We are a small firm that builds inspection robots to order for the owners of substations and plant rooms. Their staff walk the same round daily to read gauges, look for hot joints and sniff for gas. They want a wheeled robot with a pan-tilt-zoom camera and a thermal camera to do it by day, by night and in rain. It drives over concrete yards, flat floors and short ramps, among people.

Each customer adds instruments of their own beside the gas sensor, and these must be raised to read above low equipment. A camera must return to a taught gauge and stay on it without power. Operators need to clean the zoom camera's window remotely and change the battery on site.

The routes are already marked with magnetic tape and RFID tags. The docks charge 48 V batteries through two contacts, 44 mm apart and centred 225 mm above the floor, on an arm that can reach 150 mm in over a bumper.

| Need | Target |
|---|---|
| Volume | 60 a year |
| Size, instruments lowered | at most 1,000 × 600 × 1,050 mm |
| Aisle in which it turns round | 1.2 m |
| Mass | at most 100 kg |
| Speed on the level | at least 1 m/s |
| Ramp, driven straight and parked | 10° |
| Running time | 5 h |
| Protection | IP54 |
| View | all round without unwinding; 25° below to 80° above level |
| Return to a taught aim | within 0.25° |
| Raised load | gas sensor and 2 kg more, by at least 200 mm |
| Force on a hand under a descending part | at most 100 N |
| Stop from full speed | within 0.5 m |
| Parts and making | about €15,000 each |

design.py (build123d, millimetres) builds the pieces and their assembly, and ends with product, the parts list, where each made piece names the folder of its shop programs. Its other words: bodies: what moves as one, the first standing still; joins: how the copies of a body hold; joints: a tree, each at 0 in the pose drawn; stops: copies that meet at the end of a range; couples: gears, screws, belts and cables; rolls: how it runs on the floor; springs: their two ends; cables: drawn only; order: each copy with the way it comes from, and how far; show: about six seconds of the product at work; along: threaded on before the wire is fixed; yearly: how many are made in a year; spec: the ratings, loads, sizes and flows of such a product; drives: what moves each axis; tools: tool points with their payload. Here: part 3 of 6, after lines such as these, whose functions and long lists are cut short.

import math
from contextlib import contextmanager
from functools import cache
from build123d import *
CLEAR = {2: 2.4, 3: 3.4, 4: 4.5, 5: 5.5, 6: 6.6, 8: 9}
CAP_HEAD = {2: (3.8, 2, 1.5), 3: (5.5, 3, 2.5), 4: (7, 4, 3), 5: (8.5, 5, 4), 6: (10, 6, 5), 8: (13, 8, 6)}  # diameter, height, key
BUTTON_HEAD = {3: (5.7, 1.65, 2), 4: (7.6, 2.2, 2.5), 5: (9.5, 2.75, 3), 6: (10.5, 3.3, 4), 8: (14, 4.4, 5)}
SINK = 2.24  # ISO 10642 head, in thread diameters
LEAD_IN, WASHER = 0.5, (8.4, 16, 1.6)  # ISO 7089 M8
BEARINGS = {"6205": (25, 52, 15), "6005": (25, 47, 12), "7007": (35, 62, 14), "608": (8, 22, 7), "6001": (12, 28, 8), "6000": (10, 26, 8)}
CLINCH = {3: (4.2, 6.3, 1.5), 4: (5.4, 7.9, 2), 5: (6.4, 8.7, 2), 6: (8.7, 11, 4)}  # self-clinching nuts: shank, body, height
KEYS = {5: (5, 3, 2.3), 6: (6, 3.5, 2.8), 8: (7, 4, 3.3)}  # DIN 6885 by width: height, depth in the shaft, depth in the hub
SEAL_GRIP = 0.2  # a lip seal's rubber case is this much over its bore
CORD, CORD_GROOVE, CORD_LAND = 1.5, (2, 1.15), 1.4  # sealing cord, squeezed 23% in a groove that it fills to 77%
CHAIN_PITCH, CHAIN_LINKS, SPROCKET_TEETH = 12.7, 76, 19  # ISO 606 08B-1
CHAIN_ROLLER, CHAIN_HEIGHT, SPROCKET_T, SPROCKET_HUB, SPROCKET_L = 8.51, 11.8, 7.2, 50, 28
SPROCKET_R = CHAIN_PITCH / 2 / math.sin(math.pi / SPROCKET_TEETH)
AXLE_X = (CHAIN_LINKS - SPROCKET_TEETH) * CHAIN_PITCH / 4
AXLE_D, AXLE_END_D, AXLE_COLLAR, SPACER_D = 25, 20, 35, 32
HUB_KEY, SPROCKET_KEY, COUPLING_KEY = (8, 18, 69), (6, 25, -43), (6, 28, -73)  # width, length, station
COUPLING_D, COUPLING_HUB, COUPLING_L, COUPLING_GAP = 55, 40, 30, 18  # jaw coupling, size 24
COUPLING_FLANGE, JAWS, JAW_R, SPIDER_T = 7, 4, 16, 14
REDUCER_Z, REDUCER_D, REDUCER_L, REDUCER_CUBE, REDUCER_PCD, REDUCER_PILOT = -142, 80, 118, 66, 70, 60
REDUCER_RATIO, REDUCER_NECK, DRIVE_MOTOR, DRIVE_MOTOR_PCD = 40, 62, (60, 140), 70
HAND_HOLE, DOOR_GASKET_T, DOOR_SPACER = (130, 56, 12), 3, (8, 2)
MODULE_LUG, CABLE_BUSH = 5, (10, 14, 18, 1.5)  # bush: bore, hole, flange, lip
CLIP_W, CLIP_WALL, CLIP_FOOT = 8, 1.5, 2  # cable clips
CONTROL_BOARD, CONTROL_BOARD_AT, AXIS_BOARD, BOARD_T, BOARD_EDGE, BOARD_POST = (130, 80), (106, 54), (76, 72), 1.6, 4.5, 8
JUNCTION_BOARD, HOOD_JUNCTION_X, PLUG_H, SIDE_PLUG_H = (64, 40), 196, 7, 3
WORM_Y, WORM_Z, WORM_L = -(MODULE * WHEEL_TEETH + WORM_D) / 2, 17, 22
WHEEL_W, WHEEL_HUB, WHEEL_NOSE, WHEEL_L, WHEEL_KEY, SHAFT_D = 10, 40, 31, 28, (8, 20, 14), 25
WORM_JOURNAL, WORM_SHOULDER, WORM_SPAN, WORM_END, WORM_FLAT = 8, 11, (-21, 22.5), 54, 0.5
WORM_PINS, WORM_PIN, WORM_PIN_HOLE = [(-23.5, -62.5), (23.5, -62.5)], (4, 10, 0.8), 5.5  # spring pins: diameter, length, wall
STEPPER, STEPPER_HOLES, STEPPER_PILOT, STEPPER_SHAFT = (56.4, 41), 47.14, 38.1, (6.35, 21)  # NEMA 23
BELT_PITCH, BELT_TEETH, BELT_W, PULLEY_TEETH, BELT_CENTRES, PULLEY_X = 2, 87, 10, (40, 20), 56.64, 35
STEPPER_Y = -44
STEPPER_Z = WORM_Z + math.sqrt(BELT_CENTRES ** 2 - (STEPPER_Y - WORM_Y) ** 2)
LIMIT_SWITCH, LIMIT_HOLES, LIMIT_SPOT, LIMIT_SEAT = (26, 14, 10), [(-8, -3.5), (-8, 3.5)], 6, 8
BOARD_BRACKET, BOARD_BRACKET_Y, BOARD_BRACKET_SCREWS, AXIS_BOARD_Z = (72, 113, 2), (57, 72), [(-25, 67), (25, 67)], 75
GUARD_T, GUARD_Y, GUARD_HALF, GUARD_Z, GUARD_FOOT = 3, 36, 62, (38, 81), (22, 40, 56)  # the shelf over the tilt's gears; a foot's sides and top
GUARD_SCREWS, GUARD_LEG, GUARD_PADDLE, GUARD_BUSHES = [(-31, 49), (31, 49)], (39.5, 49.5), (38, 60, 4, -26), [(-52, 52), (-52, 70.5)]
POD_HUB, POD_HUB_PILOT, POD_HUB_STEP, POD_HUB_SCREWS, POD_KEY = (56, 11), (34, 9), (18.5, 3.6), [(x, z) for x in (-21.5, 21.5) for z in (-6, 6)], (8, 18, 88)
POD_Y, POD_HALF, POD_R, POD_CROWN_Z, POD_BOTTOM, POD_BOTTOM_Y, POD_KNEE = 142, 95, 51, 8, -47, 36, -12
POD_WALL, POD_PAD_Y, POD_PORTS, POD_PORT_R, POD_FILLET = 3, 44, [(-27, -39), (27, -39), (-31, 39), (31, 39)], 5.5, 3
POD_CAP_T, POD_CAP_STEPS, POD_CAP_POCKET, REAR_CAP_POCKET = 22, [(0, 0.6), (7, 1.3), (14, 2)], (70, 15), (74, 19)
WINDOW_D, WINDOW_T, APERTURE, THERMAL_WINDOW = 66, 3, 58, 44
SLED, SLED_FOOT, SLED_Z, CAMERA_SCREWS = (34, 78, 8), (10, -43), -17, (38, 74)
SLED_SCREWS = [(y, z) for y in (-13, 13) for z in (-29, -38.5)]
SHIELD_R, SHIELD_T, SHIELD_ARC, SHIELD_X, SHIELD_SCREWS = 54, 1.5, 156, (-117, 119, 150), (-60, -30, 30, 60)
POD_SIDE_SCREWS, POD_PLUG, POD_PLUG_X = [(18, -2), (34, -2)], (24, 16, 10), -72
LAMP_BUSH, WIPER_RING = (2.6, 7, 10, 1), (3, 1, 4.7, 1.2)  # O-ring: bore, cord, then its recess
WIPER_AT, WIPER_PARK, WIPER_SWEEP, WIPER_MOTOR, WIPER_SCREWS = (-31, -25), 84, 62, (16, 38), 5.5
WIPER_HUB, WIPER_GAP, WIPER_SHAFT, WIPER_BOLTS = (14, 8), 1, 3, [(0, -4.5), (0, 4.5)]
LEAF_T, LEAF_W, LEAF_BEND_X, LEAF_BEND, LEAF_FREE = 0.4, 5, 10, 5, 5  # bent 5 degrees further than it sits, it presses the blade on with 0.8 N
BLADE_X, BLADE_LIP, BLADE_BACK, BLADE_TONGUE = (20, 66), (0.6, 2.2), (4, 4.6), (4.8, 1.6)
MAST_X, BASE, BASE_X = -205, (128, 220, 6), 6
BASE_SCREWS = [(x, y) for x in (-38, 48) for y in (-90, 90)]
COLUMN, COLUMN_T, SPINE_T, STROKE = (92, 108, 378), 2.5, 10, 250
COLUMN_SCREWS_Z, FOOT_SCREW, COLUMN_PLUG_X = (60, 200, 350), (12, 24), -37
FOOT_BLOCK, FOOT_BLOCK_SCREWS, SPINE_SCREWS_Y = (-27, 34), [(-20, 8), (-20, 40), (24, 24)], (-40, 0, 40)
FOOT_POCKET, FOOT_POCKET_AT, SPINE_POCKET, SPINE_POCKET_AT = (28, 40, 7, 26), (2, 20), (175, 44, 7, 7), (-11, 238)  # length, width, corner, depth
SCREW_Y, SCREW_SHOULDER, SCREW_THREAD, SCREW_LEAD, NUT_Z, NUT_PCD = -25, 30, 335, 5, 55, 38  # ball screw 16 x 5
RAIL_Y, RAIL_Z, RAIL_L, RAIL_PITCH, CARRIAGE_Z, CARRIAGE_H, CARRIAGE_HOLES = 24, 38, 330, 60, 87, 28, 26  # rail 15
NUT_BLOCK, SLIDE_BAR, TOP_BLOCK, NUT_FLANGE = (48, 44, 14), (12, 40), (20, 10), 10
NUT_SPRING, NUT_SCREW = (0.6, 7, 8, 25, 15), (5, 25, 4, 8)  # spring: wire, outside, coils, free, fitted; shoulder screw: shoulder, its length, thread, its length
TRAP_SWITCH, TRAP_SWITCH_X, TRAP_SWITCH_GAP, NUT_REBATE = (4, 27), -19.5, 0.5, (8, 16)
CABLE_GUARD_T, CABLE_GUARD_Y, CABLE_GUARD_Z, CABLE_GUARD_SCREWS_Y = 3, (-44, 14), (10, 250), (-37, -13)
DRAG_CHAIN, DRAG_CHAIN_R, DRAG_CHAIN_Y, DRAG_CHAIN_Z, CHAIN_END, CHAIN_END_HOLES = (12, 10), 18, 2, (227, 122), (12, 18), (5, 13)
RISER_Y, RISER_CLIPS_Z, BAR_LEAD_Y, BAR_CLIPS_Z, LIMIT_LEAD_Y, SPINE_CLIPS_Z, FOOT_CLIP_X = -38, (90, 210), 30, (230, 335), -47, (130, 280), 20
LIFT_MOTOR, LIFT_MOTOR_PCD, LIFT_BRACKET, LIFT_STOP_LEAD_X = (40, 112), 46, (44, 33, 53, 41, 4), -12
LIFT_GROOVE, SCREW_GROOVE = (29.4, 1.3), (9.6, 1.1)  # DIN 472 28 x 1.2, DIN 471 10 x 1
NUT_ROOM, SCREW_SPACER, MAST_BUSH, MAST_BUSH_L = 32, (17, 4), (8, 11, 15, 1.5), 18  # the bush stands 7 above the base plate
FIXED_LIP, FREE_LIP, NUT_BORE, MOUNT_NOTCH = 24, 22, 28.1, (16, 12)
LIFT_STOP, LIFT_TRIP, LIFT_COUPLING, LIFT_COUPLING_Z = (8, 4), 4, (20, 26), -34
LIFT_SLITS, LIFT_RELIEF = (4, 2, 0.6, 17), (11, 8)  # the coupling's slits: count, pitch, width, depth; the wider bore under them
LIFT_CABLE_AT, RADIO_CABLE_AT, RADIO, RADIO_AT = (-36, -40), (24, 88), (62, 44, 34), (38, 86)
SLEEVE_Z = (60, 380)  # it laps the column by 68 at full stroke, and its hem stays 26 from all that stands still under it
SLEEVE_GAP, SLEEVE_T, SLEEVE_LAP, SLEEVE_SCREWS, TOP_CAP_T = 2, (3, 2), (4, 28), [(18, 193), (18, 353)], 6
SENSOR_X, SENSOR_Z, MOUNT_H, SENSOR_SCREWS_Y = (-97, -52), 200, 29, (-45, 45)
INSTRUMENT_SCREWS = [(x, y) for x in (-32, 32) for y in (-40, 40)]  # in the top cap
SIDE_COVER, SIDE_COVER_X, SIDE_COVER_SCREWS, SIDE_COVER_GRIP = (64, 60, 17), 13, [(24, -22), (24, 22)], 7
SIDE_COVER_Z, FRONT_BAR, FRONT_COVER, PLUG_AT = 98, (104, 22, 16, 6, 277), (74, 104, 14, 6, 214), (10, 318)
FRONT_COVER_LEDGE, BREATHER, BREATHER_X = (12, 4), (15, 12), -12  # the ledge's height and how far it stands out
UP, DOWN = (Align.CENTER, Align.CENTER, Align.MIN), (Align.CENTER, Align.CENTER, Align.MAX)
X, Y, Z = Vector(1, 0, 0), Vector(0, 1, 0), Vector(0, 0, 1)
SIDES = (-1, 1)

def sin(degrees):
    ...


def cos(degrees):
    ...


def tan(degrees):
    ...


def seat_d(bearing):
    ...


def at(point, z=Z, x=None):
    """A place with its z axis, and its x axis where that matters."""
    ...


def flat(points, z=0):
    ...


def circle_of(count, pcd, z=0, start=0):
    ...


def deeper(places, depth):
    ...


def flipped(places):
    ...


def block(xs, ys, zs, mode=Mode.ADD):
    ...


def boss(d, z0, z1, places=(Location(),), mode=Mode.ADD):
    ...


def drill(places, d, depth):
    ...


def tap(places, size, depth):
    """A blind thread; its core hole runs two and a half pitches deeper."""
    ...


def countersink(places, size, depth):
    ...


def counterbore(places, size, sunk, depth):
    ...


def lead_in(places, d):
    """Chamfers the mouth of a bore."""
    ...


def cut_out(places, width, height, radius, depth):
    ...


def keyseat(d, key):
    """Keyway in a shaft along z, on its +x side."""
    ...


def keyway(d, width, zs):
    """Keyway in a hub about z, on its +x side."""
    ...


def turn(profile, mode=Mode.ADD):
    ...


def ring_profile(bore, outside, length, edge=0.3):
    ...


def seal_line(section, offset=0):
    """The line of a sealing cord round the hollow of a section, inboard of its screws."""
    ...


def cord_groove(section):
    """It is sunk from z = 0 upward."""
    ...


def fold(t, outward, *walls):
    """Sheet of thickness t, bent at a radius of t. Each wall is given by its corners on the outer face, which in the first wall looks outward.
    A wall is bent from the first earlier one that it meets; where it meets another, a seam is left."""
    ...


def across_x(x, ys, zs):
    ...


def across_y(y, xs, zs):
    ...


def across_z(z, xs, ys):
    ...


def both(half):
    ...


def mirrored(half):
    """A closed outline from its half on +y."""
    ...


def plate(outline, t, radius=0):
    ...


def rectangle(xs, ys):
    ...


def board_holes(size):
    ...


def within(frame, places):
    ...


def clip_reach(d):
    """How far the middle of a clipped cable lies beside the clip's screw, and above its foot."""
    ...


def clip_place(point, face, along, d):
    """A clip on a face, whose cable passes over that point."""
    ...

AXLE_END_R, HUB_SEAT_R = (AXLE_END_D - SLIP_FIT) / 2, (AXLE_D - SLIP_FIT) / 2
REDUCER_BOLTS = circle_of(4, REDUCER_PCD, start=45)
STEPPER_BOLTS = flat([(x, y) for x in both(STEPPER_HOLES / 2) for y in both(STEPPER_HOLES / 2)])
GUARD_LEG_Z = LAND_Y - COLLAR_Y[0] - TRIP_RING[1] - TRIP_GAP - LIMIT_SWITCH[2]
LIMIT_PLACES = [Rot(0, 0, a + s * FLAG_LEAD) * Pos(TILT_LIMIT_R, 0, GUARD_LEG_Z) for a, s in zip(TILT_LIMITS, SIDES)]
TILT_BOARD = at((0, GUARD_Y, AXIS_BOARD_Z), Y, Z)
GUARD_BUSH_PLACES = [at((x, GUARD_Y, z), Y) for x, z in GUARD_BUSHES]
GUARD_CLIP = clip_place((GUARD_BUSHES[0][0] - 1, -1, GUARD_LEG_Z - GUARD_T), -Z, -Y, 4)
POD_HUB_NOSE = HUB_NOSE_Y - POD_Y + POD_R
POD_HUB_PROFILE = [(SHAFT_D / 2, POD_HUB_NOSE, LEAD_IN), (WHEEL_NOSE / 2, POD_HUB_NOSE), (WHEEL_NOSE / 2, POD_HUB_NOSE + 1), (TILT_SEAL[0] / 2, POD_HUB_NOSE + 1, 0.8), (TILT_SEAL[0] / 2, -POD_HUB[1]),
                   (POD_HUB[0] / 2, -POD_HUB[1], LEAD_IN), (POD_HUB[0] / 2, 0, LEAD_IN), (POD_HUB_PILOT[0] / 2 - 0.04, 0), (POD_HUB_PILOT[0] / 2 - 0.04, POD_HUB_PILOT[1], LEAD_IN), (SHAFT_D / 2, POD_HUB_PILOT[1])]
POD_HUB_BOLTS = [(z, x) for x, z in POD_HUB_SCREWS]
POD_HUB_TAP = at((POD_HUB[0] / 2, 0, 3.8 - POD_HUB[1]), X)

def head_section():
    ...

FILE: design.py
@cache
def make_gear_guard():
    """A shelf on the drive's cheek. It parts the tilt board and its leads from worm, wheel, belt and flag; its two legs carry the limit switches."""
    (near, far), (inner, outer, top), (left, right, upper, lower), tongue = GUARD_Z, GUARD_FOOT, GUARD_PADDLE, AXIS_BOARD[1] / 2
    shelf = [(near, inner), (GUARD_T, inner), (GUARD_T, outer), (4 * GUARD_T, outer), (near, GUARD_HALF), (far, GUARD_HALF), (far, GUARD_LEG[1]), (GUARD_LEG_Z, GUARD_LEG[1]),
             (GUARD_LEG_Z, GUARD_LEG[0]), (far, GUARD_LEG[0]), (far, tongue), (AXIS_BOARD_Z + AXIS_BOARD[0] / 2, tongue)]
    leg = [(GUARD_LEG[0], GUARD_Y), (GUARD_LEG[1], GUARD_Y), (GUARD_LEG[1], upper + 8), (right, upper), (right, lower), (left, lower), (left, upper), (GUARD_LEG[0], upper + 4)]
    with BuildPart() as guard:
        fold(GUARD_T, Y, [(x, GUARD_Y, z) for z, x in mirrored(shelf)], *[across_z(GUARD_T, (s * inner, s * outer), (GUARD_Y, top)) for s in SIDES],
             *[[(s * x, y, GUARD_LEG_Z) for x, y in leg] for s in SIDES])
        drill(flat(GUARD_SCREWS, GUARD_T), CLEAR[4], GUARD_T)
        drill(within(TILT_BOARD, flat(board_holes(AXIS_BOARD))) + [frame * p for frame in LIMIT_PLACES for p in flat(LIMIT_HOLES)] + [GUARD_CLIP], 3, GUARD_T)
        drill(GUARD_BUSH_PLACES, CABLE_BUSH[1], GUARD_T)
    return guard.part


@cache
def make_pod_hub():
    """Its nose runs in the cheek's seal and stops on the bearing, so that bore and keyway open only into the dry head and pod."""
    with BuildPart() as hub:
        turn(POD_HUB_PROFILE)
        keyway(SHAFT_D, POD_KEY[0], (POD_HUB_NOSE, POD_HUB_PILOT[1]))
        counterbore(flipped(flat(POD_HUB_BOLTS, -POD_HUB[1])), 4, 5, POD_HUB[1])
        drill([POD_HUB_TAP], 4, POD_HUB[0] / 2)
        block((POD_HUB_STEP[0], POD_HUB[0]), both(POD_HUB[0]), (-POD_HUB_STEP[1], 0), Mode.SUBTRACT)  # clears the sunshield
    return hub.part


# ======== Camera pods; sections are drawn in y and z ========
POD_END = Plane.YZ
SHIELD_TAPS = flat([(x, 0) for x in SHIELD_SCREWS], POD_CROWN_Z + SHIELD_R)
LAMP_HOLE = Pos(0, 0, POD_CROWN_Z + SHIELD_R)
POD_SEAT = at((0, -POD_R, 0), -Y, X)
POD_SIDE_TAPS = [at((x, POD_R, z), Y) for x, z in POD_SIDE_SCREWS]
POD_PLUG_PLACE = Pos(POD_PLUG_X, 0, POD_BOTTOM + POD_WALL)
WIPER_PLACE = Pos(*WIPER_AT, POD_CAP_T)
WIPER_TAPS = flat([(0, s * WIPER_SCREWS) for s in SIDES])
WIPER_FACE = 5
WINDOW_RING_PROFILE = [(THERMAL_WINDOW / 2 - 3, 0), (WINDOW_D / 2 - 0.05, 0), (WINDOW_D / 2 - 0.05, WINDOW_T + 2, 1), (THERMAL_WINDOW / 2 + 0.05, WINDOW_T + 2), (THERMAL_WINDOW / 2 + 0.05, 2), (THERMAL_WINDOW / 2 - 3, 2)]
WIPER_TAP = at((-WIPER_HUB[0] / 2, 0, 2.5), -X)
WIPER_HUB_PROFILE = [(WIPER_SHAFT / 2 + 0.05, 0), (WIPER_HUB[0] / 2, 0, 0.3), (WIPER_HUB[0] / 2, WIPER_HUB[1], 0.3), (WIPER_SHAFT / 2 + 0.05, WIPER_HUB[1])]
LEAF_Z, BLADE_MIDDLE = WIPER_GAP + WIPER_HUB[1], sum(BLADE_X) / 2
LEAF_TIP = Pos(BLADE_MIDDLE, 0, LEAF_Z - (BLADE_MIDDLE - LEAF_BEND_X) * tan(LEAF_BEND)) * Rot(0, LEAF_BEND, 0)  # the leaf's underside, over the blade's middle


def pod_outline(grow=0):
    """Flat belly, two facets, short upright sides and a round back."""
    lean = math.degrees(math.atan2(POD_R - POD_BOTTOM_Y, POD_KNEE - POD_BOTTOM))
    r, belly, knee = POD_R + grow, (POD_BOTTOM_Y + grow * tan(45 - lean / 2), POD_BOTTOM - grow), POD_KNEE - grow * tan(lean / 2)
    with BuildSketch() as outline:
        with BuildLine():
            Polyline((-r, POD_CROWN_Z), (-r, knee), (-belly[0], belly[1]), belly, (r, knee), (r, POD_CROWN_Z))
            ThreePointArc((r, POD_CROWN_Z), (0, POD_CROWN_Z + r), (-r, POD_CROWN_Z))
        make_face()
        fillet(outline.vertices().group_by(Axis.Y)[0], 3)
    return outline.sketch


def pod_section():
    outside, inside = pod_outline(), pod_outline(-POD_WALL)
    with BuildSketch() as room:
        add(inside)
        Rectangle(2 * POD_PAD_Y, 4 * POD_R, mode=Mode.INTERSECT)
        with Locations(*POD_PORTS, (0, POD_CROWN_Z + POD_R - 1)):
            Circle(POD_PORT_R, mode=Mode.SUBTRACT)
    hollow = Face(room.face().outer_wire().offset_2d(-POD_FILLET).offset_2d(POD_FILLET))  # every inside corner rounded
    with BuildSketch() as section:
        with Locations((0, POD_CROWN_Z)):
            Circle(SHIELD_R)
            Rectangle(12, 2 * POD_R, align=(Align.CENTER, Align.MIN), mode=Mode.INTERSECT)  # rib under the sunshield
        add(outside)
        add(hollow, mode=Mode.SUBTRACT)
    return section.sketch

@cache
def make_pod_body():
    section = pod_section()
    with BuildPart() as body:
        extrude(POD_END * section, amount=POD_HALF, both=True)
        tap([at((s * POD_HALF, y, z), X * s) for y, z in POD_PORTS for s in SIDES], 4, 10)
        drill([POD_SEAT], POD_HUB_PILOT[0], 12)
        drill(within(POD_SEAT, flat(POD_HUB_SCREWS)), 4, POD_R - POD_PAD_Y)
        drill(POD_SIDE_TAPS, 3, POD_R - POD_PAD_Y)  # here their screws only close these holes
        tap(SHIELD_TAPS, 4, 6)
        drill([LAMP_HOLE], LAMP_BUSH[1], 14)
    return body.part


def pod_cap(window=False, wiper=False):
    """End cap that widens in three steps; z = 0 lies on the pod's body."""
    bands, groove = [Plane.XY.offset(z) * pod_outline(grow) for z, grow in POD_CAP_STEPS], cord_groove(pod_section())
    centre = Pos(0, POD_CROWN_Z)
    with BuildPart() as cap:
        for band, (z, _) in zip(bands, POD_CAP_STEPS):
            extrude(band, amount=POD_CAP_T - z, dir=Z)
        drill(flipped([centre]), *(POD_CAP_POCKET if window else REAR_CAP_POCKET))
        add(groove, mode=Mode.SUBTRACT)
        countersink(flat(POD_PORTS, POD_CAP_T), 4, POD_CAP_T)
        if window:
            drill(deeper([centre], -POD_CAP_T), APERTURE, POD_CAP_T)
            drill(deeper([centre], -POD_CAP_T), WINDOW_D + 0.2, WINDOW_T)
            tap(flipped(flat(SLED_SCREWS)), 3, 8)
        if wiper:
            drill(flipped([Pos(*WIPER_AT)]), WIPER_MOTOR[0] + 0.4, POD_CAP_T - WIPER_FACE)
            drill(flipped([Pos(*WIPER_AT)]), WIPER_RING[2], POD_CAP_T - WIPER_FACE + WIPER_RING[3])
            drill([WIPER_PLACE], 3.2, WIPER_FACE)
            counterbore(within(WIPER_PLACE, WIPER_TAPS), 2, 2.2, WIPER_FACE)
    return cap.part


@cache
def make_rear_cap():
    return pod_cap()


@cache
def make_thermal_cap():
    return pod_cap(window=True)


@cache
def make_zoom_cap():
    return pod_cap(window=True, wiper=True)


@cache
def make_window_ring():
    with BuildPart() as ring:
        turn(WINDOW_RING_PROFILE)
    return ring.part


CAMERA_TAPS = [at((x, 0, SLED_Z), -Z) for x in CAMERA_SCREWS]
SLED_BOLTS = [at((POD_HALF - SLED_FOOT[0], y, z), -X) for y, z in SLED_SCREWS]


@cache
def make_camera_sled():
    """Milled from the solid and held by four screws, so that the camera rings far above the tread's 70 Hz."""
    width, length, t = SLED
    with BuildPart() as sled:
        block((POD_HALF - length, POD_HALF), both(width / 2), (SLED_Z - t, SLED_Z))
        block((POD_HALF - SLED_FOOT[0], POD_HALF), both(width / 2), (SLED_FOOT[1], SLED_Z))
        drill(deeper(CAMERA_TAPS, -t), CLEAR[3], t)
        drill(SLED_BOLTS, CLEAR[3], SLED_FOOT[0])
    return sled.part


@cache
def make_sunshield():
    """Rolled sheet; its front edge sweeps forward to a visor."""
    back, heel, tip = SHIELD_X
    foot = (SHIELD_R + SHIELD_T) * cos(SHIELD_ARC / 2)
    with BuildPart() as form:
        with BuildSketch(Plane.XY.rotated((90 - SHIELD_ARC / 2, 0, 0))):
            Polygon(*rectangle((back, tip), (SHIELD_R, SHIELD_R + SHIELD_T)), align=None)
        revolve(axis=Axis.X, revolution_arc=SHIELD_ARC)
        with BuildSketch(Plane.XZ):
            with BuildLine():
                ThreePointArc((heel, foot - 1), (tip - 9, foot + 17), (tip - 0.5, SHIELD_R + 2))
                Polyline((tip - 0.5, SHIELD_R + 2), (tip + 5, SHIELD_R + 2), (tip + 5, foot - 1), (heel, foot - 1))
            make_face()
        extrude(amount=2 * SHIELD_R, both=True, mode=Mode.SUBTRACT)
    with BuildPart() as shield:
        thicken(form.faces().sort_by(SortBy.AREA)[-1], amount=-SHIELD_T)  # the laser cuts square to the sheet
        drill(flat([(x, 0) for x in SHIELD_SCREWS], SHIELD_R + SHIELD_T), CLEAR[4], 2 * SHIELD_T)
        drill([Pos(0, 0, SHIELD_R + SHIELD_T)], LAMP_BUSH[1] + 0.6, 2 * SHIELD_T)
    return shield.part


@cache
def make_wiper_hub():
    with BuildPart() as hub:
        turn(WIPER_HUB_PROFILE)
        drill([WIPER_TAP], 3, WIPER_HUB[0] / 2)
        drill(flat(WIPER_BOLTS, WIPER_HUB[1]), 2, WIPER_HUB[1])
    return hub.part


@cache
def make_wiper_arm():
    """A leaf spring, drawn as it sits; z = 0 is the window's face."""
    knee = Vector(LEAF_BEND_X, 0, LEAF_Z)
    radius, tip = 5 * LEAF_T, BLADE_TONGUE[0] + 1
    back = radius * tan(LEAF_BEND / 2)
    with BuildPart() as arm:
        with BuildSketch(Plane.XY.offset(LEAF_Z)) as root:
            Circle(WIPER_HUB[0] / 2 + 0.5)
            Rectangle(LEAF_BEND_X - back, LEAF_W, align=(Align.MIN, Align.CENTER))
            fillet([v for v in root.vertices() if 1 < v.X < WIPER_HUB[0] / 2 + 0.5], 1)
        extrude(amount=LEAF_T)
        revolve(arm.faces().sort_by(Axis.X)[-1], Axis(knee - X * back - Z * radius, Y), LEAF_BEND)
        with BuildSketch(Plane(LEAF_TIP)):
            Polygon(*rectangle((back - (LEAF_TIP.position - knee).length, tip), both(LEAF_W / 2)), align=None)
            Rectangle(BLADE_TONGUE[0] + 0.2, BLADE_TONGUE[1] + 0.2, mode=Mode.SUBTRACT)
        extrude(amount=LEAF_T)
        drill(flat(WIPER_BOLTS, LEAF_Z + LEAF_T), CLEAR[2], LEAF_T)
    return arm.part


# ======== Lift ========
SPINE_X = (COLUMN[0] / 2 - SPINE_T, COLUMN[0] / 2)
SPINE_HALF = COLUMN[1] / 2 - COLUMN_T
CARRIAGE_X = SPINE_X[0] - CARRIAGE_H
BAR_X = (CARRIAGE_X - NUT_BLOCK[2] - SLIDE_BAR[0], CARRIAGE_X - NUT_BLOCK[2])
NUT_BLOCK_Z = (NUT_Z + NUT_FLANGE, NUT_Z + NUT_FLANGE + NUT_BLOCK[1])
SCREW_TOP = SCREW_SHOULDER + SCREW_THREAD
SCREW_AXIS = Pos(0, SCREW_Y)
FIXED_BEARING, FREE_BEARING = BEARINGS["6001"], BEARINGS["6000"]
TOP_BLOCK_Z = (SCREW_TOP - 2, SCREW_TOP - 2 + TOP_BLOCK[1])
LOCK_NUT_Z = SCREW_SHOULDER - 2 * FIXED_BEARING[2] - SCREW_SPACER[1]
RAIL_BOLTS = [at((SPINE_X[0], RAIL_Y, RAIL_Z + 15 + k * RAIL_PITCH), -X) for k in range(6)]
CARRIAGE_BOLTS = [at((CARRIAGE_X, RAIL_Y + y, CARRIAGE_Z + z), -X) for y in both(CARRIAGE_HOLES / 2) for z in both(CARRIAGE_HOLES / 2)]
NUT_BOLTS = within(SCREW_AXIS, flipped(circle_of(2, NUT_PCD, NUT_BLOCK_Z[0], 45)))
TRAP_PLACE = SCREW_AXIS * Pos(TRAP_SWITCH_X, 0, NUT_BLOCK_Z[0] + TRAP_SWITCH_GAP)
SPINE_FOOT_TAPS = [at((sum(SPINE_X) / 2, y, 0), -Z) for y in SPINE_SCREWS_Y]
BRACE_TAPS = [at((SPINE_X[0], y, FOOT_BLOCK[1] - 10), X) for y in (-30, 42)]
TOP_BLOCK_TAPS = [at((SPINE_X[0], SCREW_Y + y, sum(TOP_BLOCK_Z) / 2), X) for y in both(12)]
COLUMN_TAPS = [at((sum(SPINE_X) / 2, s * SPINE_HALF, z), Y * s) for s in SIDES for z in COLUMN_SCREWS_Z]
FOOT_TAPS = [at((FOOT_SCREW[0], s * SPINE_HALF, FOOT_SCREW[1]), Y * s) for s in SIDES]
COLUMN_PLUGS = [at((COLUMN_PLUG_X, s * COLUMN[1] / 2, FOOT_SCREW[1]), Y * s) for s in SIDES]
LIFT_LIMITS = [at((SPINE_X[0], SCREW_Y, z - s * (LIFT_TRIP + LIMIT_SPOT)), -X, Z * s) for z, s in zip((NUT_Z, NUT_BLOCK_Z[1] + STROKE), SIDES)]  # from where they trip, the servo creeps to the stop
BAR_TAPS = flat([(sum(BAR_X) / 2, RAIL_Y + y) for y in both(11)], SLEEVE_Z[1])
CHAIN_X = FOOT_BLOCK[0] - CABLE_GUARD_T  # the drag chain and the leads lie between the guard and the column's back
CABLE_GUARD_BOLTS = [at((FOOT_BLOCK[0], y, z), -X) for z in (FOOT_BLOCK[1] - 10, sum(TOP_BLOCK_Z) / 2) for y in CABLE_GUARD_SCREWS_Y]
CHAIN_ENDS = [at((CHAIN_X, DRAG_CHAIN_Y + 2 * k * DRAG_CHAIN_R, z), -X, Z) for k, z in enumerate(DRAG_CHAIN_Z)]  # the fixed one, then the moving one
CHAIN_END_BOLTS = [within(frame, flat([(x, 0) for x in CHAIN_END_HOLES])) for frame in CHAIN_ENDS]
CHAIN_POST = BAR_X[0] - CHAIN_X
RISER_CLIPS = [clip_place((CHAIN_X, RISER_Y, z), -X, -Z, 6) for z in RISER_CLIPS_Z]
BAR_CLIPS = [clip_place((BAR_X[0], BAR_LEAD_Y, z), -X, Z, 4) for z in BAR_CLIPS_Z]
SPINE_CLIPS = [clip_place((SPINE_X[0], LIMIT_LEAD_Y, z), -X, -Z, 2) for z in SPINE_CLIPS_Z]
FOOT_CLIP = clip_place((FOOT_CLIP_X, LIMIT_LEAD_Y + 1, FOOT_BLOCK[1]), Z, -X, 4)
SLEEVE_HALF = (COLUMN[0] / 2 + SLEEVE_GAP, COLUMN[1] / 2 + SLEEVE_GAP)
SLEEVE_FRONT, SLEEVE_Y = SLEEVE_HALF[0] + SLEEVE_T[0], SLEEVE_HALF[1] + sum(SLEEVE_T)
SLEEVE_BOLTS = [at((x, s * SLEEVE_Y, z), Y * s) for s in SIDES for x, z in SLEEVE_SCREWS]
SIDE_COVERS = [at((s * SIDE_COVER_X, s * SLEEVE_Y, SIDE_COVER_Z), Y * s, X) for s in SIDES]  # they rise with the sleeve
SIDE_COVER_BOLTS = [frame * p for frame in SIDE_COVERS for p in flat(SIDE_COVER_SCREWS)]
FRONT_BAR_PLACE, FRONT_COVER_PLACE = [at((SLEEVE_FRONT, y, z), X, Y) for *_, y, z in (FRONT_BAR, FRONT_COVER)]
FRONT_BAR_SCREWS, FRONT_COVER_SCREWS = [(-42, 0), (36, 0)], [(0, s * (FRONT_COVER[1] / 2 - 7)) for s in SIDES]
PLUG_PLACE, BREATHER_TAP = at((SLEEVE_FRONT, *PLUG_AT), X), at((BREATHER_X, SIDE_COVER[1] / 2, SIDE_COVER[2] / 2), Y)
SENSOR_BOLTS = [(sum(SENSOR_X) / 2, y) for y in SENSOR_SCREWS_Y]
LIFT_BRACKET_SCREWS = [(0, s * (LIFT_BRACKET[2] - 7)) for s in SIDES]
LIFT_MOTOR_BOLTS = circle_of(2, LIFT_MOTOR_PCD, start=45)
RADIO_SCREWS, RADIO_FOOT = [(s * (RADIO[0] / 2 - 6), -12) for s in SIDES], 15


@cache
def make_base_plate():
    """z = 0 is its top."""
    length, width, t = BASE
    with BuildPart() as base:
        with BuildSketch(Plane.XY.offset(-t)):
            with Locations((BASE_X, 0)):
                RectangleRounded(length, width, 4)
        extrude(amount=t)
        countersink(flat(BASE_SCREWS), 6, t)
        countersink(deeper(SPINE_FOOT_TAPS + flipped(flat(FOOT_BLOCK_SCREWS)), -t), 6, t)
        drill([SCREW_AXIS], 26, t)
        drill([Pos(*LIFT_CABLE_AT)], MAST_BUSH[1] + 0.2, t)
        drill([Pos(*RADIO_CABLE_AT)], CABLE_BUSH[1] + 0.2, t)
        drill(within(SCREW_AXIS, flat(LIFT_BRACKET_SCREWS)) + within(Pos(*RADIO_AT), flat(RADIO_SCREWS)), 4, t)
    return base.part


@cache
def make_spine():
    with BuildPart() as spine:
        block(SPINE_X, both(SPINE_HALF), (0, COLUMN[2]))
        drill(RAIL_BOLTS, 4, SPINE_T)
        drill([frame * p for frame in LIFT_LIMITS for p in flat(LIMIT_HOLES)], 3, SPINE_T)
        countersink(deeper(BRACE_TAPS + TOP_BLOCK_TAPS, -SPINE_T), 5, SPINE_T)
        tap(SPINE_FOOT_TAPS, 6, 13)
        tap(COLUMN_TAPS, 3, 9)
        tap(SPINE_CLIPS, 3, 5.5)
        cut_out([at((SPINE_X[0], *SPINE_POCKET_AT), -X, Z)], *SPINE_POCKET)
    return spine.part


@cache
def make_foot_block():
    """It braces the spine and holds the ball screw's fixed bearings."""
    back, height = FOOT_BLOCK
    with BuildPart() as foot:
        block((back, SPINE_X[0]), both(SPINE_HALF), (0, height))
        boss(seat_d(FIXED_BEARING), SCREW_SHOULDER - 2 * FIXED_BEARING[2], height, [SCREW_AXIS], Mode.SUBTRACT)
        boss(FIXED_LIP, 0, height, [SCREW_AXIS], Mode.SUBTRACT)
        boss(NUT_ROOM, 0, LOCK_NUT_Z, [SCREW_AXIS], Mode.SUBTRACT)  # for the lock nut's socket
        boss(LIFT_GROOVE[0], SCREW_SHOULDER, SCREW_SHOULDER + LIFT_GROOVE[1], [SCREW_AXIS], Mode.SUBTRACT)
        lead_in(deeper([SCREW_AXIS], -height), seat_d(FIXED_BEARING))
        tap(flipped(flat(FOOT_BLOCK_SCREWS)), 6, 13)
        tap(BRACE_TAPS, 5, 12)
        tap(FOOT_TAPS, 4, 9)
        tap(CABLE_GUARD_BOLTS[:2], 4, 8)
        tap([FOOT_CLIP], 3, 5.5)
        cut_out(flipped([Pos(*FOOT_POCKET_AT)]), *FOOT_POCKET)
    return foot.part


@cache
def make_top_block():
    half = TOP_BLOCK[0]
    with BuildPart() as top:
        block((FOOT_BLOCK[0], SPINE_X[0]), (SCREW_Y - half, SCREW_Y + half), TOP_BLOCK_Z)
        boss(seat_d(FREE_BEARING), SCREW_TOP, TOP_BLOCK_Z[1], [SCREW_AXIS], Mode.SUBTRACT)
        boss(FREE_LIP, *TOP_BLOCK_Z, [SCREW_AXIS], Mode.SUBTRACT)
        lead_in(deeper([SCREW_AXIS], -TOP_BLOCK_Z[1]), seat_d(FREE_BEARING))
        tap(TOP_BLOCK_TAPS, 5, 12)
        tap(CABLE_GUARD_BOLTS[2:], 4, 8)
    return top.part


@cache
def make_nut_block():
    """It only rests on the ball nut's flange, held there by two light springs. If the sleeve comes down on a hand, the nut goes on alone:
    the hand bears the lift's weight, 57 N with its payload, and at most 23 N of the springs, and the switch in the block stops the servo within 3 of the 8 mm that they give."""
    half, inner = NUT_BLOCK[0] / 2, SCREW_Y + 20
    with BuildPart() as carrier:
        with BuildSketch(Plane.XY.offset(NUT_BLOCK_Z[0])) as outline:
            Polygon((-half, SCREW_Y - 21), (half, SCREW_Y - 21), (half, inner), (CARRIAGE_X, inner), (CARRIAGE_X, RAIL_Y + SLIDE_BAR[1] / 2),
                    (BAR_X[1], RAIL_Y + SLIDE_BAR[1] / 2), (BAR_X[1], inner), (-half, inner), align=None)
            fillet([v for v in outline.vertices() if abs(v.Y - inner) < 0.1 and abs(v.X) < half - 1], 8.5)
        extrude(amount=NUT_BLOCK[1])
        boss(NUT_BORE, *NUT_BLOCK_Z, [SCREW_AXIS], Mode.SUBTRACT)
        tap(NUT_BOLTS, NUT_SCREW[2], NUT_SCREW[3] + 2)
        block((-half, NUT_REBATE[0] - half), (SCREW_Y - half, inner), (NUT_BLOCK_Z[1] - NUT_REBATE[1], NUT_BLOCK_Z[1]), Mode.SUBTRACT)  # the switch's lead turns here
        boss(TRAP_SWITCH[0] + 0.2, -TRAP_SWITCH_GAP, NUT_BLOCK[1], [TRAP_PLACE], Mode.SUBTRACT)
        drill(deeper(CARRIAGE_BOLTS, -NUT_BLOCK[2]), CLEAR[4], NUT_BLOCK[2])
    return carrier.part


@cache
def make_slide_bar():
    with BuildPart() as bar:
        block(BAR_X, (RAIL_Y - SLIDE_BAR[1] / 2, RAIL_Y + SLIDE_BAR[1] / 2), (FOOT_BLOCK[1] + LIFT_STOP[1], SLEEVE_Z[1]))
        drill(deeper(CARRIAGE_BOLTS, BAR_X[0] - CARRIAGE_X), CLEAR[4], SLIDE_BAR[0])
        tap(BAR_TAPS, 6, 13)
        tap(deeper(CHAIN_END_BOLTS[1], CHAIN_POST) + BAR_CLIPS, 3, 7)
    return bar.part


@cache
def make_nut_spring():
    wire, outside, *_, fitted = NUT_SPRING
    return turned(rectangle((outside / 2 - wire, outside / 2), (0, fitted)))


@cache
def make_cable_guard():
    """It walls the drag chain and the leads off from the ball screw and its nut."""
    (left, right), (low, shoulder), neck = CABLE_GUARD_Y, CABLE_GUARD_Z, SCREW_Y + TOP_BLOCK[0]
    with BuildPart() as guard:
        with BuildSketch(Plane.YZ.offset(CHAIN_X)):
            Polygon((left, low), (right, low), (right, shoulder), (neck, shoulder + right - neck), (neck, TOP_BLOCK_Z[1]), (left, TOP_BLOCK_Z[1]), align=None)
        extrude(amount=CABLE_GUARD_T, dir=X)
        drill(deeper(CABLE_GUARD_BOLTS, -CABLE_GUARD_T), CLEAR[4], CABLE_GUARD_T)
        drill(CHAIN_END_BOLTS[0] + RISER_CLIPS, 3, CABLE_GUARD_T)
    return guard.part


@cache
def make_lift_motor_bracket():
    """A hat under the base plate; z = 0 is the plate's underside."""
    width, half, reach, drop, t = LIFT_BRACKET
    with BuildPart() as bracket:
        fold(t, -Z, across_z(-drop, both(width / 2), both(half)), *[across_y(s * half, both(width / 2), (-drop, -t)) for s in SIDES],
             *[across_z(-t, both(width / 2), (s * half, s * reach)) for s in SIDES])
        drill([Pos(0, 0, t - drop)], 30.3, t)
        drill(deeper(LIFT_MOTOR_BOLTS, drop - t), 4, t)
        drill(flat(LIFT_BRACKET_SCREWS), CLEAR[4], t)
    return bracket.part


@cache
def make_column_cover():
    depth, width, height = COLUMN
    with BuildPart() as cover:
        fold(COLUMN_T, -X, across_x(-depth / 2, both(width / 2), (0, height)), *[across_y(s * width / 2, both(depth / 2), (0, height)) for s in SIDES])
        countersink(deeper(COLUMN_TAPS, -COLUMN_T), 3, COLUMN_T)
        drill(deeper(FOOT_TAPS, -COLUMN_T), CLEAR[4], COLUMN_T)
        drill(COLUMN_PLUGS, 3, COLUMN_T)  # here their screws only close these holes
        for y in both(width / 4):
            block((-depth / 2, COLUMN_T - depth / 2), (y - 5, y + 5), (0, 3), Mode.SUBTRACT)  # drains
        block((-depth / 2, COLUMN_T - depth / 2), both(MOUNT_NOTCH[0] / 2), (height - 4, height), Mode.SUBTRACT)  # for the sensor's cable
    return cover.part


def hollow_cover(size, screws, pocket, under_head=9):
    width, height, t = size[:3]
    with BuildPart() as cover:
        plate(rectangle(both(width / 2), both(height / 2)), t, 3)
        if pocket:
            cut_out(flipped([Location()]), *pocket, 7, t - 3)
        counterbore(flat(screws, t), 3, t - under_head, t)
    return cover.part


@cache
def make_side_cover():
    """The right one carries a breather; the left one is turned over, and drains through that hole."""
    blank = hollow_cover(SIDE_COVER, SIDE_COVER_SCREWS, (36, SIDE_COVER[1] - 10), SIDE_COVER_GRIP)
    with BuildPart() as cover:
        add(blank)
        drill([BREATHER_TAP], 5, 8)
    return cover.part


@cache
def make_front_cover():
    (width, height, t, *_), (ledge, proud) = FRONT_COVER, FRONT_COVER_LEDGE
    blank = hollow_cover(FRONT_COVER, FRONT_COVER_SCREWS, (width - 8, height - 30))
    with BuildPart() as cover:
        add(blank)
        block(both(width / 2), (-height / 2, 3 - height / 2), (0, t))
        block(both(width / 2), (-height / 2 - ledge, -height / 2), (0, t + proud))
    return cover.part


@cache
def make_front_bar():
    return hollow_cover(FRONT_BAR, FRONT_BAR_SCREWS, None)


@cache
def make_sleeve_front():
    t, half = SLEEVE_T[0], SLEEVE_HALF[1] + SLEEVE_T[0]
    with BuildPart() as sleeve:
        fold(t, X, across_x(SLEEVE_FRONT, both(half), SLEEVE_Z), *[across_y(s * half, (SLEEVE_LAP[0], SLEEVE_FRONT), SLEEVE_Z) for s in SIDES])
        drill(deeper(SLEEVE_BOLTS + SIDE_COVER_BOLTS, SLEEVE_T[1]) + within(FRONT_BAR_PLACE, flat(FRONT_BAR_SCREWS)) + within(FRONT_COVER_PLACE, flat(FRONT_COVER_SCREWS)), 3, t)
        drill([PLUG_PLACE], 6, t)
        cut_out([FRONT_COVER_PLACE], 50, 60, 8, t)
    return sleeve.part


@cache
def make_sleeve_back():
    t, back = SLEEVE_T[1], -SLEEVE_HALF[0] - SLEEVE_T[1]
    with BuildPart() as sleeve:
        fold(t, -X, across_x(back, both(SLEEVE_Y), SLEEVE_Z), *[across_y(s * SLEEVE_Y, (back, max(SLEEVE_LAP[1], s * SIDE_COVER_X + SIDE_COVER[0] / 2)), SLEEVE_Z) for s in SIDES])
        drill(SLEEVE_BOLTS + SIDE_COVER_BOLTS, CLEAR[3], t)
        block((back - 1, back + t + 1), both(8), (SLEEVE_Z[1] - 7, SLEEVE_Z[1]), Mode.SUBTRACT)  # for the sensor's cable
    return sleeve.part


@cache
def make_top_cap():
    with BuildPart() as cap:
        plate(rectangle((SENSOR_X[0], SLEEVE_FRONT), both(SLEEVE_Y)), TOP_CAP_T, 4)
        countersink(deeper(BAR_TAPS, SLEEVE_Z[1] - TOP_CAP_T), 6, TOP_CAP_T)
        countersink(flat(SENSOR_BOLTS, TOP_CAP_T), 5, TOP_CAP_T)
        drill(flat(INSTRUMENT_SCREWS, TOP_CAP_T), 4, TOP_CAP_T)  # for customers' instruments; here their screws only close these holes
    return cap.part


@cache
def make_sensor_mount():
    """It hangs the sensor from the top cap, and leads its cable down."""
    with BuildPart() as mount:
        plate(rectangle(SENSOR_X, both(SLEEVE_Y)), MOUNT_H, 4)
        cut_out([Pos(sum(SENSOR_X) / 2, 0, MOUNT_H)], 35, 70, 7, MOUNT_H)
        block((SENSOR_X[1] - 8, SENSOR_X[1]), both(MOUNT_NOTCH[0] / 2), (MOUNT_H - MOUNT_NOTCH[1], MOUNT_H), Mode.SUBTRACT)
        drill(flat(SENSOR_BOLTS, MOUNT_H), CLEAR[5], MOUNT_H)
    return mount.part


# ======== Circuit boards ========
def bare_board(size):
    with BuildPart() as board:
        plate(rectangle(both(size[0] / 2), both(size[1] / 2)), BOARD_T)
        drill(flat(board_holes(size), BOARD_T), 3.2, BOARD_T)
    return board.part


@cache
def make_control_board():
    return bare_board(CONTROL_BOARD)


@cache
def make_axis_board():
    return bare_board(AXIS_BOARD)


@cache
def make_junction_board():
    return bare_board(JUNCTION_BOARD)


# ======== Standard parts ========
def shank(size, length, top=0):
    return [(size / 2, top), (size / 2, -length, 0.1 * size), (0, -length)]


def prism(corners, across, z0, z1, mode=Mode.ADD):
    with BuildSketch(Plane.XY.offset(z0)) as section:
        RegularPolygon(across / 2, corners, major_radius=False)
    extrude(section.sketch, amount=z1 - z0, mode=mode)


def turned(profile):
    with BuildPart() as piece:
        turn(profile)
    return piece.part


@cache
def make_cap_screw(size, length):
    head, height, key = CAP_HEAD[size]
    with BuildPart() as screw:
        turn([(0, height), (head / 2, height, 0.08 * size), (head / 2, 0), *shank(size, length)])
        prism(6, key, 0.45 * height, height, Mode.SUBTRACT)
    return screw.part


@cache
def make_button_screw(size, length):
    head, height, key = BUTTON_HEAD[size]
    with BuildPart() as screw:
        with BuildSketch(Plane.XZ):
            with BuildLine():
                Polyline((head / 2, 0.15 * height), (head / 2, 0), (0, 0), (0, height), (0.62 * key, height))
                ThreePointArc((0.62 * key, height), (0.38 * head, 0.68 * height), (head / 2, 0.15 * height))
            make_face()
        revolve(axis=Axis.Z)
        turn([(0, 0), *shank(size, length)])
        prism(6, key, 0.35 * height, height, Mode.SUBTRACT)
    return screw.part


@cache
def make_countersunk_screw(size, length):
    with BuildPart() as screw:
        turn([(0, 0), (SINK * size / 2, 0), *shank(size, length, (1 - SINK) * size / 2)])
        prism(6, BUTTON_HEAD[size][2], -0.4 * size, 0, Mode.SUBTRACT)
    return screw.part


@cache
def make_set_screw(size, length):
    with BuildPart() as screw:
        turn([(0, 0), *shank(size, length)])
        prism(6, size / 2, -0.6 * size, 0, Mode.SUBTRACT)
    return screw.part


@cache
def make_shoulder_screw():
    """z = 0 is the end of its shoulder."""
    d, length, size, thread = NUT_SCREW
    with BuildPart() as screw:
        turn([(0, length + 4), (4.5, length + 4, 0.3), (4.5, length), (d / 2, length), (d / 2, 0), *shank(size, thread)])
        prism(6, 2.5, length + 2, length + 4, Mode.SUBTRACT)
    return screw.part


@cache
def make_spring_pin():
    """As it sits in its hole."""
    d, length, wall = WORM_PIN
    with BuildPart() as pin:
        turn([(d / 2 - wall, 0), (d / 2, 0, wall / 2), (d / 2, -length, wall / 2), (d / 2 - wall, -length)])
        block(both(0.25), (0, d), (-length, 0), Mode.SUBTRACT)
    return pin.part


@cache
def make_cable_clip(d):
    """Its screw goes through the origin, and the cable lies along x."""
    beside, height = clip_reach(d)
    eye = [at((0, beside, height), X)]
    with BuildPart() as clip:
        block(both(CLIP_W / 2), (-CLIP_W / 2, beside), (0, CLIP_FOOT))
        boss(d + 2 * CLIP_WALL - 0.2, *both(CLIP_W / 2), eye)
        boss(d, *both(CLIP_W / 2), eye, Mode.SUBTRACT)
        drill([Pos(0, 0, CLIP_FOOT)], CLEAR[3], CLIP_FOOT)
    return clip.part


@cache
def make_tapping_screw():
    with BuildPart() as screw:
        turn([(0, 2.4), (2.75, 2.4, 1), (2.75, 0), (1.45, 0), (1.45, -7.2), (0.3, -9.5), (0, -9.5)])
        block(both(1.4), both(0.3), (1, 2.4), Mode.SUBTRACT)
        block(both(0.3), both(1.4), (1, 2.4), Mode.SUBTRACT)
    return screw.part


@cache
def make_nut(size, across, height):
    with BuildPart() as nut:
        prism(6, across, 0, height)
        boss(size, 0, height, mode=Mode.SUBTRACT)
    return nut.part


@cache
def make_nyloc_nut():
    with BuildPart() as nut:
        add(make_nut(8, 13, 6.8))
        turn([(4, 6.8), (6.1, 6.8), (5.2, 9.2), (4, 9.2)])
    return nut.part


@cache
def make_clinch_nut(size):
    neck, body, height = CLINCH[size]
    return turned([(size / 2, -0.9), (neck / 2, -0.9), (neck / 2, 0), (body / 2, 0), (body / 2, height), (size / 2, height)])


@cache
def make_door_spacer():
    return turned(rectangle((2.15, DOOR_SPACER[0] / 2), (0, DOOR_SPACER[1])))


@cache
def make_slotted_nut(size, outside, height):
    with BuildPart() as nut:
        turn([(size / 2, 0), (outside / 2 - 3, 0), (outside / 2, 1.5), (outside / 2, height), (size / 2, height)])
        with PolarLocations(outside / 2, 4):
            Box(4, outside / 7, height, align=UP, mode=Mode.SUBTRACT)
    return nut.part


@cache
def make_standoff(length, stud):
    with BuildPart() as post:
        prism(6, 5.5, 0, length)
        turn([(0, 0), *shank(3, stud)])
        drill([Pos(0, 0, length)], 3, 6)
    return post.part


def race(name):
    bore, outside, _ = BEARINGS[name]
    return bore + 0.32 * (outside - bore)


@cache
def make_inner_ring(name):
    return turned(ring_profile(BEARINGS[name][0], race(name), BEARINGS[name][2]))


@cache
def make_outer_ring(name):
    return turned(ring_profile(race(name) + 0.6, *BEARINGS[name][1:]))


@cache
def make_seal(shaft, bore, width):
    """DIN 3760; its back lies on z = 0 and the lip is drawn as it sits on the shaft."""
    r, outside = shaft / 2, (bore + SEAL_GRIP) / 2
    return turned([(outside, 0, 0.4), (outside, width, 0.4), (outside - 1.6, width), (outside - 1.6, 2), (r + 2.1, 2), (r + 2.4, width - 0.5), (r + 1.2, width - 0.5), (r, 5), (r + 1.4, 2), (r + 1.5, 0)])


@cache
def make_o_ring():
    bore, cord = WIPER_RING[:2]
    with BuildPart() as ring:
        Torus((bore + cord) / 2, cord / 2)
    return ring.part


def sealing_cord(section):
    """Drawn free, on the floor of its groove."""
    line = seal_line(section).moved(Pos(0, 0, CORD_GROOVE[1] - CORD / 2))
    with BuildPart() as cord:
        with BuildSketch(Plane(line @ 0, z_dir=line % 0)):
            Circle(CORD / 2)
        sweep(path=line)
    return cord.part


@cache
def make_cheek_cord():
    return sealing_cord(head_section())


@cache
def make_pod_cord():
    return sealing_cord(pod_section())


@cache
def make_circlip(groove, t, width):
    """As it sits in its groove; a negative width lies inside it, in a bore."""
    lugs = [Pos(s * 0.9 * abs(width), -groove / 2 - 0.8 * width) for s in SIDES]
    with BuildPart() as clip:
        turn(rectangle((groove / 2, groove / 2 + width), (0, t)))
        boss(1.2 * abs(width), 0, t, lugs)
        boss(0.5 * abs(width), 0, t, lugs, Mode.SUBTRACT)
        block(both(0.3 * abs(width) + 0.1), (-groove, 0), (0, t), Mode.SUBTRACT)
    return clip.part


@cache
def make_ring(bore, outside, length):
    return turned(rectangle((bore / 2, outside / 2), (0, length)))


@cache
def make_key(width, length):
    with BuildPart() as key:
        with BuildSketch():
            SlotOverall(length, width)
        extrude(amount=KEYS[width][0])
    return key.part


@cache
def make_rubber_stop():
    return turned([(0, 0), (LIFT_STOP[0] / 2, 0), (LIFT_STOP[0] / 2 - 0.65, -LIFT_STOP[1]), (0, -LIFT_STOP[1])])


# ======== Bought drive parts ========
SPROCKET_TAP = at((0, SPROCKET_HUB / 2, SPROCKET_L / 2), Y)
MOTOR_AXIS = at((REDUCER_NECK, 0, REDUCER_CUBE / 2 - REDUCER_L), X, Y)
REDUCER_SHAFT, REDUCER_KEY, DRIVE_KEY, DRIVE_PILOT = 36, (6, 28, 21), (5, 20, 17), (50, 3)
DRIVE_BOLTS = circle_of(4, DRIVE_MOTOR_PCD, start=45)
PULLEY_HUB, PULLEY_FLANGE = (18, 7), 1
BELT_RADII = [teeth * BELT_PITCH / math.tau for teeth in PULLEY_TEETH]
BELT_LEAN = math.asin((BELT_RADII[0] - BELT_RADII[1]) / BELT_CENTRES)
BELT_RUN = BELT_CENTRES * math.cos(BELT_LEAN)
BELT_ANGLE = math.degrees(math.atan2(STEPPER_Z - WORM_Z, STEPPER_Y - WORM_Y))
BELT_START = BELT_ANGLE + 90 - math.degrees(BELT_LEAN)  # where the belt leaves the large pulley
BELT_SHIFT = BELT_START * PULLEY_TEETH[0] / 360 % 1
MOTOR_FLANGE, RELEASE_SWITCH_X, RELEASE_SWITCH_H = 5, -12, 10

COUPLING_TAP = at((0, COUPLING_HUB / 2, -(COUPLING_L + COUPLING_FLANGE) / 2), Y)
JAW_ANGLE, JAW_L = 90 / JAWS, (COUPLING_GAP + SPIDER_T) / 2


@cache
def make_sprocket():
    """A tooth gap and the keyway point along +x."""
    tip, seat = SPROCKET_R + 3.6, 0.51 * CHAIN_ROLLER
    with BuildPart() as sprocket:
        with BuildSketch():
            Circle(tip)
            with PolarLocations(SPROCKET_R, SPROCKET_TEETH):
                Circle(seat, mode=Mode.SUBTRACT)
                Polygon((-seat * sin(25), -seat * cos(25)), (5, -seat * cos(25) - 3.1), (5, seat * cos(25) + 3.1), (-seat * sin(25), seat * cos(25)), align=None, mode=Mode.SUBTRACT)
        extrude(amount=SPROCKET_T / 2, both=True)
        boss(SPROCKET_HUB, 0, SPROCKET_L - SPROCKET_T / 2)
        boss(AXLE_END_D, -SPROCKET_T, SPROCKET_L, mode=Mode.SUBTRACT)
        keyway(AXLE_END_D, SPROCKET_KEY[0], (-SPROCKET_T, SPROCKET_L))
        drill([SPROCKET_TAP], 6, SPROCKET_HUB / 2)
    return sprocket.part


def sectors(radii, zs, count, start):
    """The jaws of a coupling, or the legs of its spider."""
    for k in range(count):
        with BuildSketch(Plane.XZ.rotated((0, 0, start + 360 * k / count - JAW_ANGLE / 2))) as section:
            Polygon(*rectangle(radii, zs), align=None)
        revolve(section.sketch, axis=Axis.Z, revolution_arc=JAW_ANGLE)


@cache
def make_coupling():
    """One of its two hubs; z = 0 is the root of the jaws, level with the shaft's end."""
    with BuildPart() as hub:
        turn([(AXLE_END_D / 2, -COUPLING_L, LEAD_IN), (COUPLING_HUB / 2, -COUPLING_L, LEAD_IN), (COUPLING_HUB / 2, -COUPLING_FLANGE), (COUPLING_D / 2, -COUPLING_FLANGE, LEAD_IN), (COUPLING_D / 2, 0), (AXLE_END_D / 2, 0)])
        sectors((JAW_R, COUPLING_D / 2), (0, JAW_L), JAWS, JAW_ANGLE)
        keyway(AXLE_END_D, COUPLING_KEY[0], (-COUPLING_L, 0))
        drill([COUPLING_TAP], 6, COUPLING_HUB / 2)
    return hub.part


@cache
def make_coupling_spider():
    with BuildPart() as spider:
        turn(rectangle((AXLE_END_D / 2 + 2, JAW_R - 0.3), both(SPIDER_T / 2)))
        sectors((JAW_R - 1, COUPLING_D / 2 - 0.5), both(SPIDER_T / 2), 2 * JAWS, 0)
        boss(4, *both(COUPLING_GAP / 2), circle_of(2 * JAWS, COUPLING_D - 10))  # pips that keep it midway
    return spider.part


@cache
def make_chain():
    """Round two equal sprockets, one at the origin and one along +x."""
    run, half = AXLE_X * 2 / CHAIN_PITCH, CHAIN_LINKS // 2
    upper = [Vector(k * CHAIN_PITCH, SPROCKET_R) if k < run else Vector(2 * AXLE_X, 0) + Vector(0, SPROCKET_R).rotate(Axis.Z, (run - k) * 360 / SPROCKET_TEETH) for k in range(half)]
    pins = upper + [Vector(2 * AXLE_X, 0) - p for p in upper]
    ends, links = flat([(x, 0) for x in both(CHAIN_PITCH / 2)]), []
    for gap, over, pin, pin_l in ((7.75, 11.3, CHAIN_ROLLER, 7.75), (11.5, 14.5, 4.45, 17)):
        with BuildPart() as link:
            with BuildSketch():
                SlotCenterToCenter(CHAIN_PITCH, CHAIN_HEIGHT)
            extrude(amount=over / 2, both=True)
            block(both(2 * CHAIN_PITCH), both(CHAIN_HEIGHT), both(gap / 2), Mode.SUBTRACT)
            boss(pin, *both(pin_l / 2), ends)
            if not links:
                boss(4.53, *both(over), ends, Mode.SUBTRACT)
        links.append(link.part.solid())
    return Part([links[k % 2].moved(at((p + q) / 2, Z, q - p)) for k, (p, q) in enumerate(zip(pins, pins[1:] + pins[:1]))])


@cache
def make_reducer():
    half = REDUCER_CUBE / 2
    with BuildPart() as case:
        turn([(0, 3), (REDUCER_PILOT / 2, 3, LEAD_IN), (REDUCER_PILOT / 2, 0), (REDUCER_D / 2, 0, 1), (REDUCER_D / 2, REDUCER_CUBE - REDUCER_L, 2), (0, REDUCER_CUBE - REDUCER_L)])
        block(both(half), both(half), (-REDUCER_L, REDUCER_CUBE - REDUCER_L))
        boss(DRIVE_MOTOR[0] - 6, half - REDUCER_NECK, 0, [MOTOR_AXIS])
        with BuildSketch(Plane(MOTOR_AXIS)):
            RectangleRounded(DRIVE_MOTOR[0], DRIVE_MOTOR[0], 3)
        extrude(amount=-14)
        drill([Pos(0, 0, 3)], AXLE_END_D + 0.2, REDUCER_L - 15)
        for d, top, bottom in ((DRIVE_PILOT[0], 0, 4), (20, 0, 5), (26.2, 4.98, 33.82), (14.2, 0, REDUCER_NECK)):
            boss(d, -bottom, -top, [MOTOR_AXIS], Mode.SUBTRACT)
        drill(REDUCER_BOLTS, 6, 12)
        drill(within(MOTOR_AXIS, DRIVE_BOLTS), 5, 14)
    return case.part


@cache
def make_reducer_input():
    """z = 0 is the face for the motor."""
    tip = AXLE_END_D / 2 + 0.3 - REDUCER_NECK
    with BuildPart() as sleeve:
        turn([(7, -5), (13, -5), (13, -33.8), (7, -33.8), (7, tip), (0, tip), (0, -31), (7, -31)])
        keyway(14, DRIVE_KEY[0], (-31, -5))
    return sleeve.part


@cache
def make_reducer_shaft():
    with BuildPart() as shaft:
        turn([(0, REDUCER_SHAFT), (AXLE_END_R, REDUCER_SHAFT, 0.8), (AXLE_END_R, 20 - REDUCER_L), (0, 20 - REDUCER_L)])
        keyseat(AXLE_END_D, REDUCER_KEY)
    return shaft.part


def motor_case(width, length, pilot, bolts, hole, shaft):
    """Its flange face lies on z = 0; the corners behind the flange are cut away for the screws."""
    relief = width - 2 * abs(bolts[0].position.X) + 2 * hole
    with BuildPart() as case:
        with BuildSketch():
            RectangleRounded(width, width, 3)
        extrude(amount=-MOTOR_FLANGE)
        with BuildSketch(Plane.XY.offset(-MOTOR_FLANGE)):
            Rectangle(width, width)
            with GridLocations(width, width, 2, 2):
                RectangleRounded(relief, relief, 3, mode=Mode.SUBTRACT)
        extrude(amount=MOTOR_FLANGE - length)
        boss(pilot[0], 0, pilot[1])
        drill(bolts, hole, MOTOR_FLANGE)
        drill([Pos(0, 0, pilot[1])], shaft + 0.1, 10)
        boss(18.6, -length + 8, -3, mode=Mode.SUBTRACT)
    return case.part


def rotor_profile(d, length, case):
    return [(0, length), (d / 2, length, 0.3), (d / 2, -3.02), (9, -3.02), (9, 8.02 - case), (0, 8.02 - case)]


def motor_rotor(d, length, case):
    with BuildPart() as rotor:
        turn(rotor_profile(d, length, case))
        block((d / 2 - WORM_FLAT, d), both(d), (4, length), Mode.SUBTRACT)
    return rotor.part


@cache
def make_drive_stator():
    """Brake and encoder sit in its far end. The lever there looks toward the hatch: thrown over, it holds the brake off so that the robot can be pushed,
    and opens the switch beside it, so that the safety relay won't let the robot drive."""
    case, (width, length) = motor_case(*DRIVE_MOTOR, DRIVE_PILOT, DRIVE_BOLTS, CLEAR[5], 14), DRIVE_MOTOR
    lever = [Pos(8 - width / 2, 0, -length)]
    with BuildPart() as stator:
        add(case)
        boss(5, -14, 0, lever)
        boss(12, -24, -14, lever)
        block((RELEASE_SWITCH_X - 6, RELEASE_SWITCH_X + 6), both(8), (-length - RELEASE_SWITCH_H, -length))
    return stator.part


@cache
def make_drive_rotor():
    with BuildPart() as rotor:
        turn(rotor_profile(14, 30, DRIVE_MOTOR[1]))
        keyseat(14, DRIVE_KEY)
    return rotor.part


@cache
def make_stepper():
    return motor_case(*STEPPER, (STEPPER_PILOT, 1.6), STEPPER_BOLTS, 5, STEPPER_SHAFT[0])


@cache
def make_stepper_rotor():
    return motor_rotor(*STEPPER_SHAFT, STEPPER[1])


@cache
def make_lift_motor():
    return motor_case(*LIFT_MOTOR, (30, 2.5), LIFT_MOTOR_BOLTS, CLEAR[4], 8)


@cache
def make_lift_rotor():
    return motor_rotor(8, 25, LIFT_MOTOR[1])


LIFT_COUPLING_TAPS = [at((LIFT_COUPLING[0] / 2, 0, z), X) for z in (6, 20)]


@cache
def make_lift_coupling():
    """Its slit middle stands clear of both shafts, and takes up the offset and the angle that the servo's bent bracket leaves."""
    (d, length), (count, pitch, width, depth), (bore, span) = LIFT_COUPLING, LIFT_SLITS, LIFT_RELIEF
    with BuildPart() as coupling:
        turn([(4, 0), (d / 2, 0, LEAD_IN), (d / 2, length, LEAD_IN), (5, length), (5, length / 2), (4, length / 2)])
        boss(bore, (length - span) / 2, (length + span) / 2, mode=Mode.SUBTRACT)
        with Locations(*[Pos(0, 0, length / 2 + (k - (count - 1) / 2) * pitch) * Rot(0, 0, 360 * k / count) for k in range(count)]):
            block((d / 2 - depth, d), both(d), both(width / 2), Mode.SUBTRACT)
        drill(LIFT_COUPLING_TAPS, 4, d / 2)
    return coupling.part


PULLEY_TAP = at((PULLEY_HUB[0] / 2, 0, PULLEY_HUB[1] / 2), X)
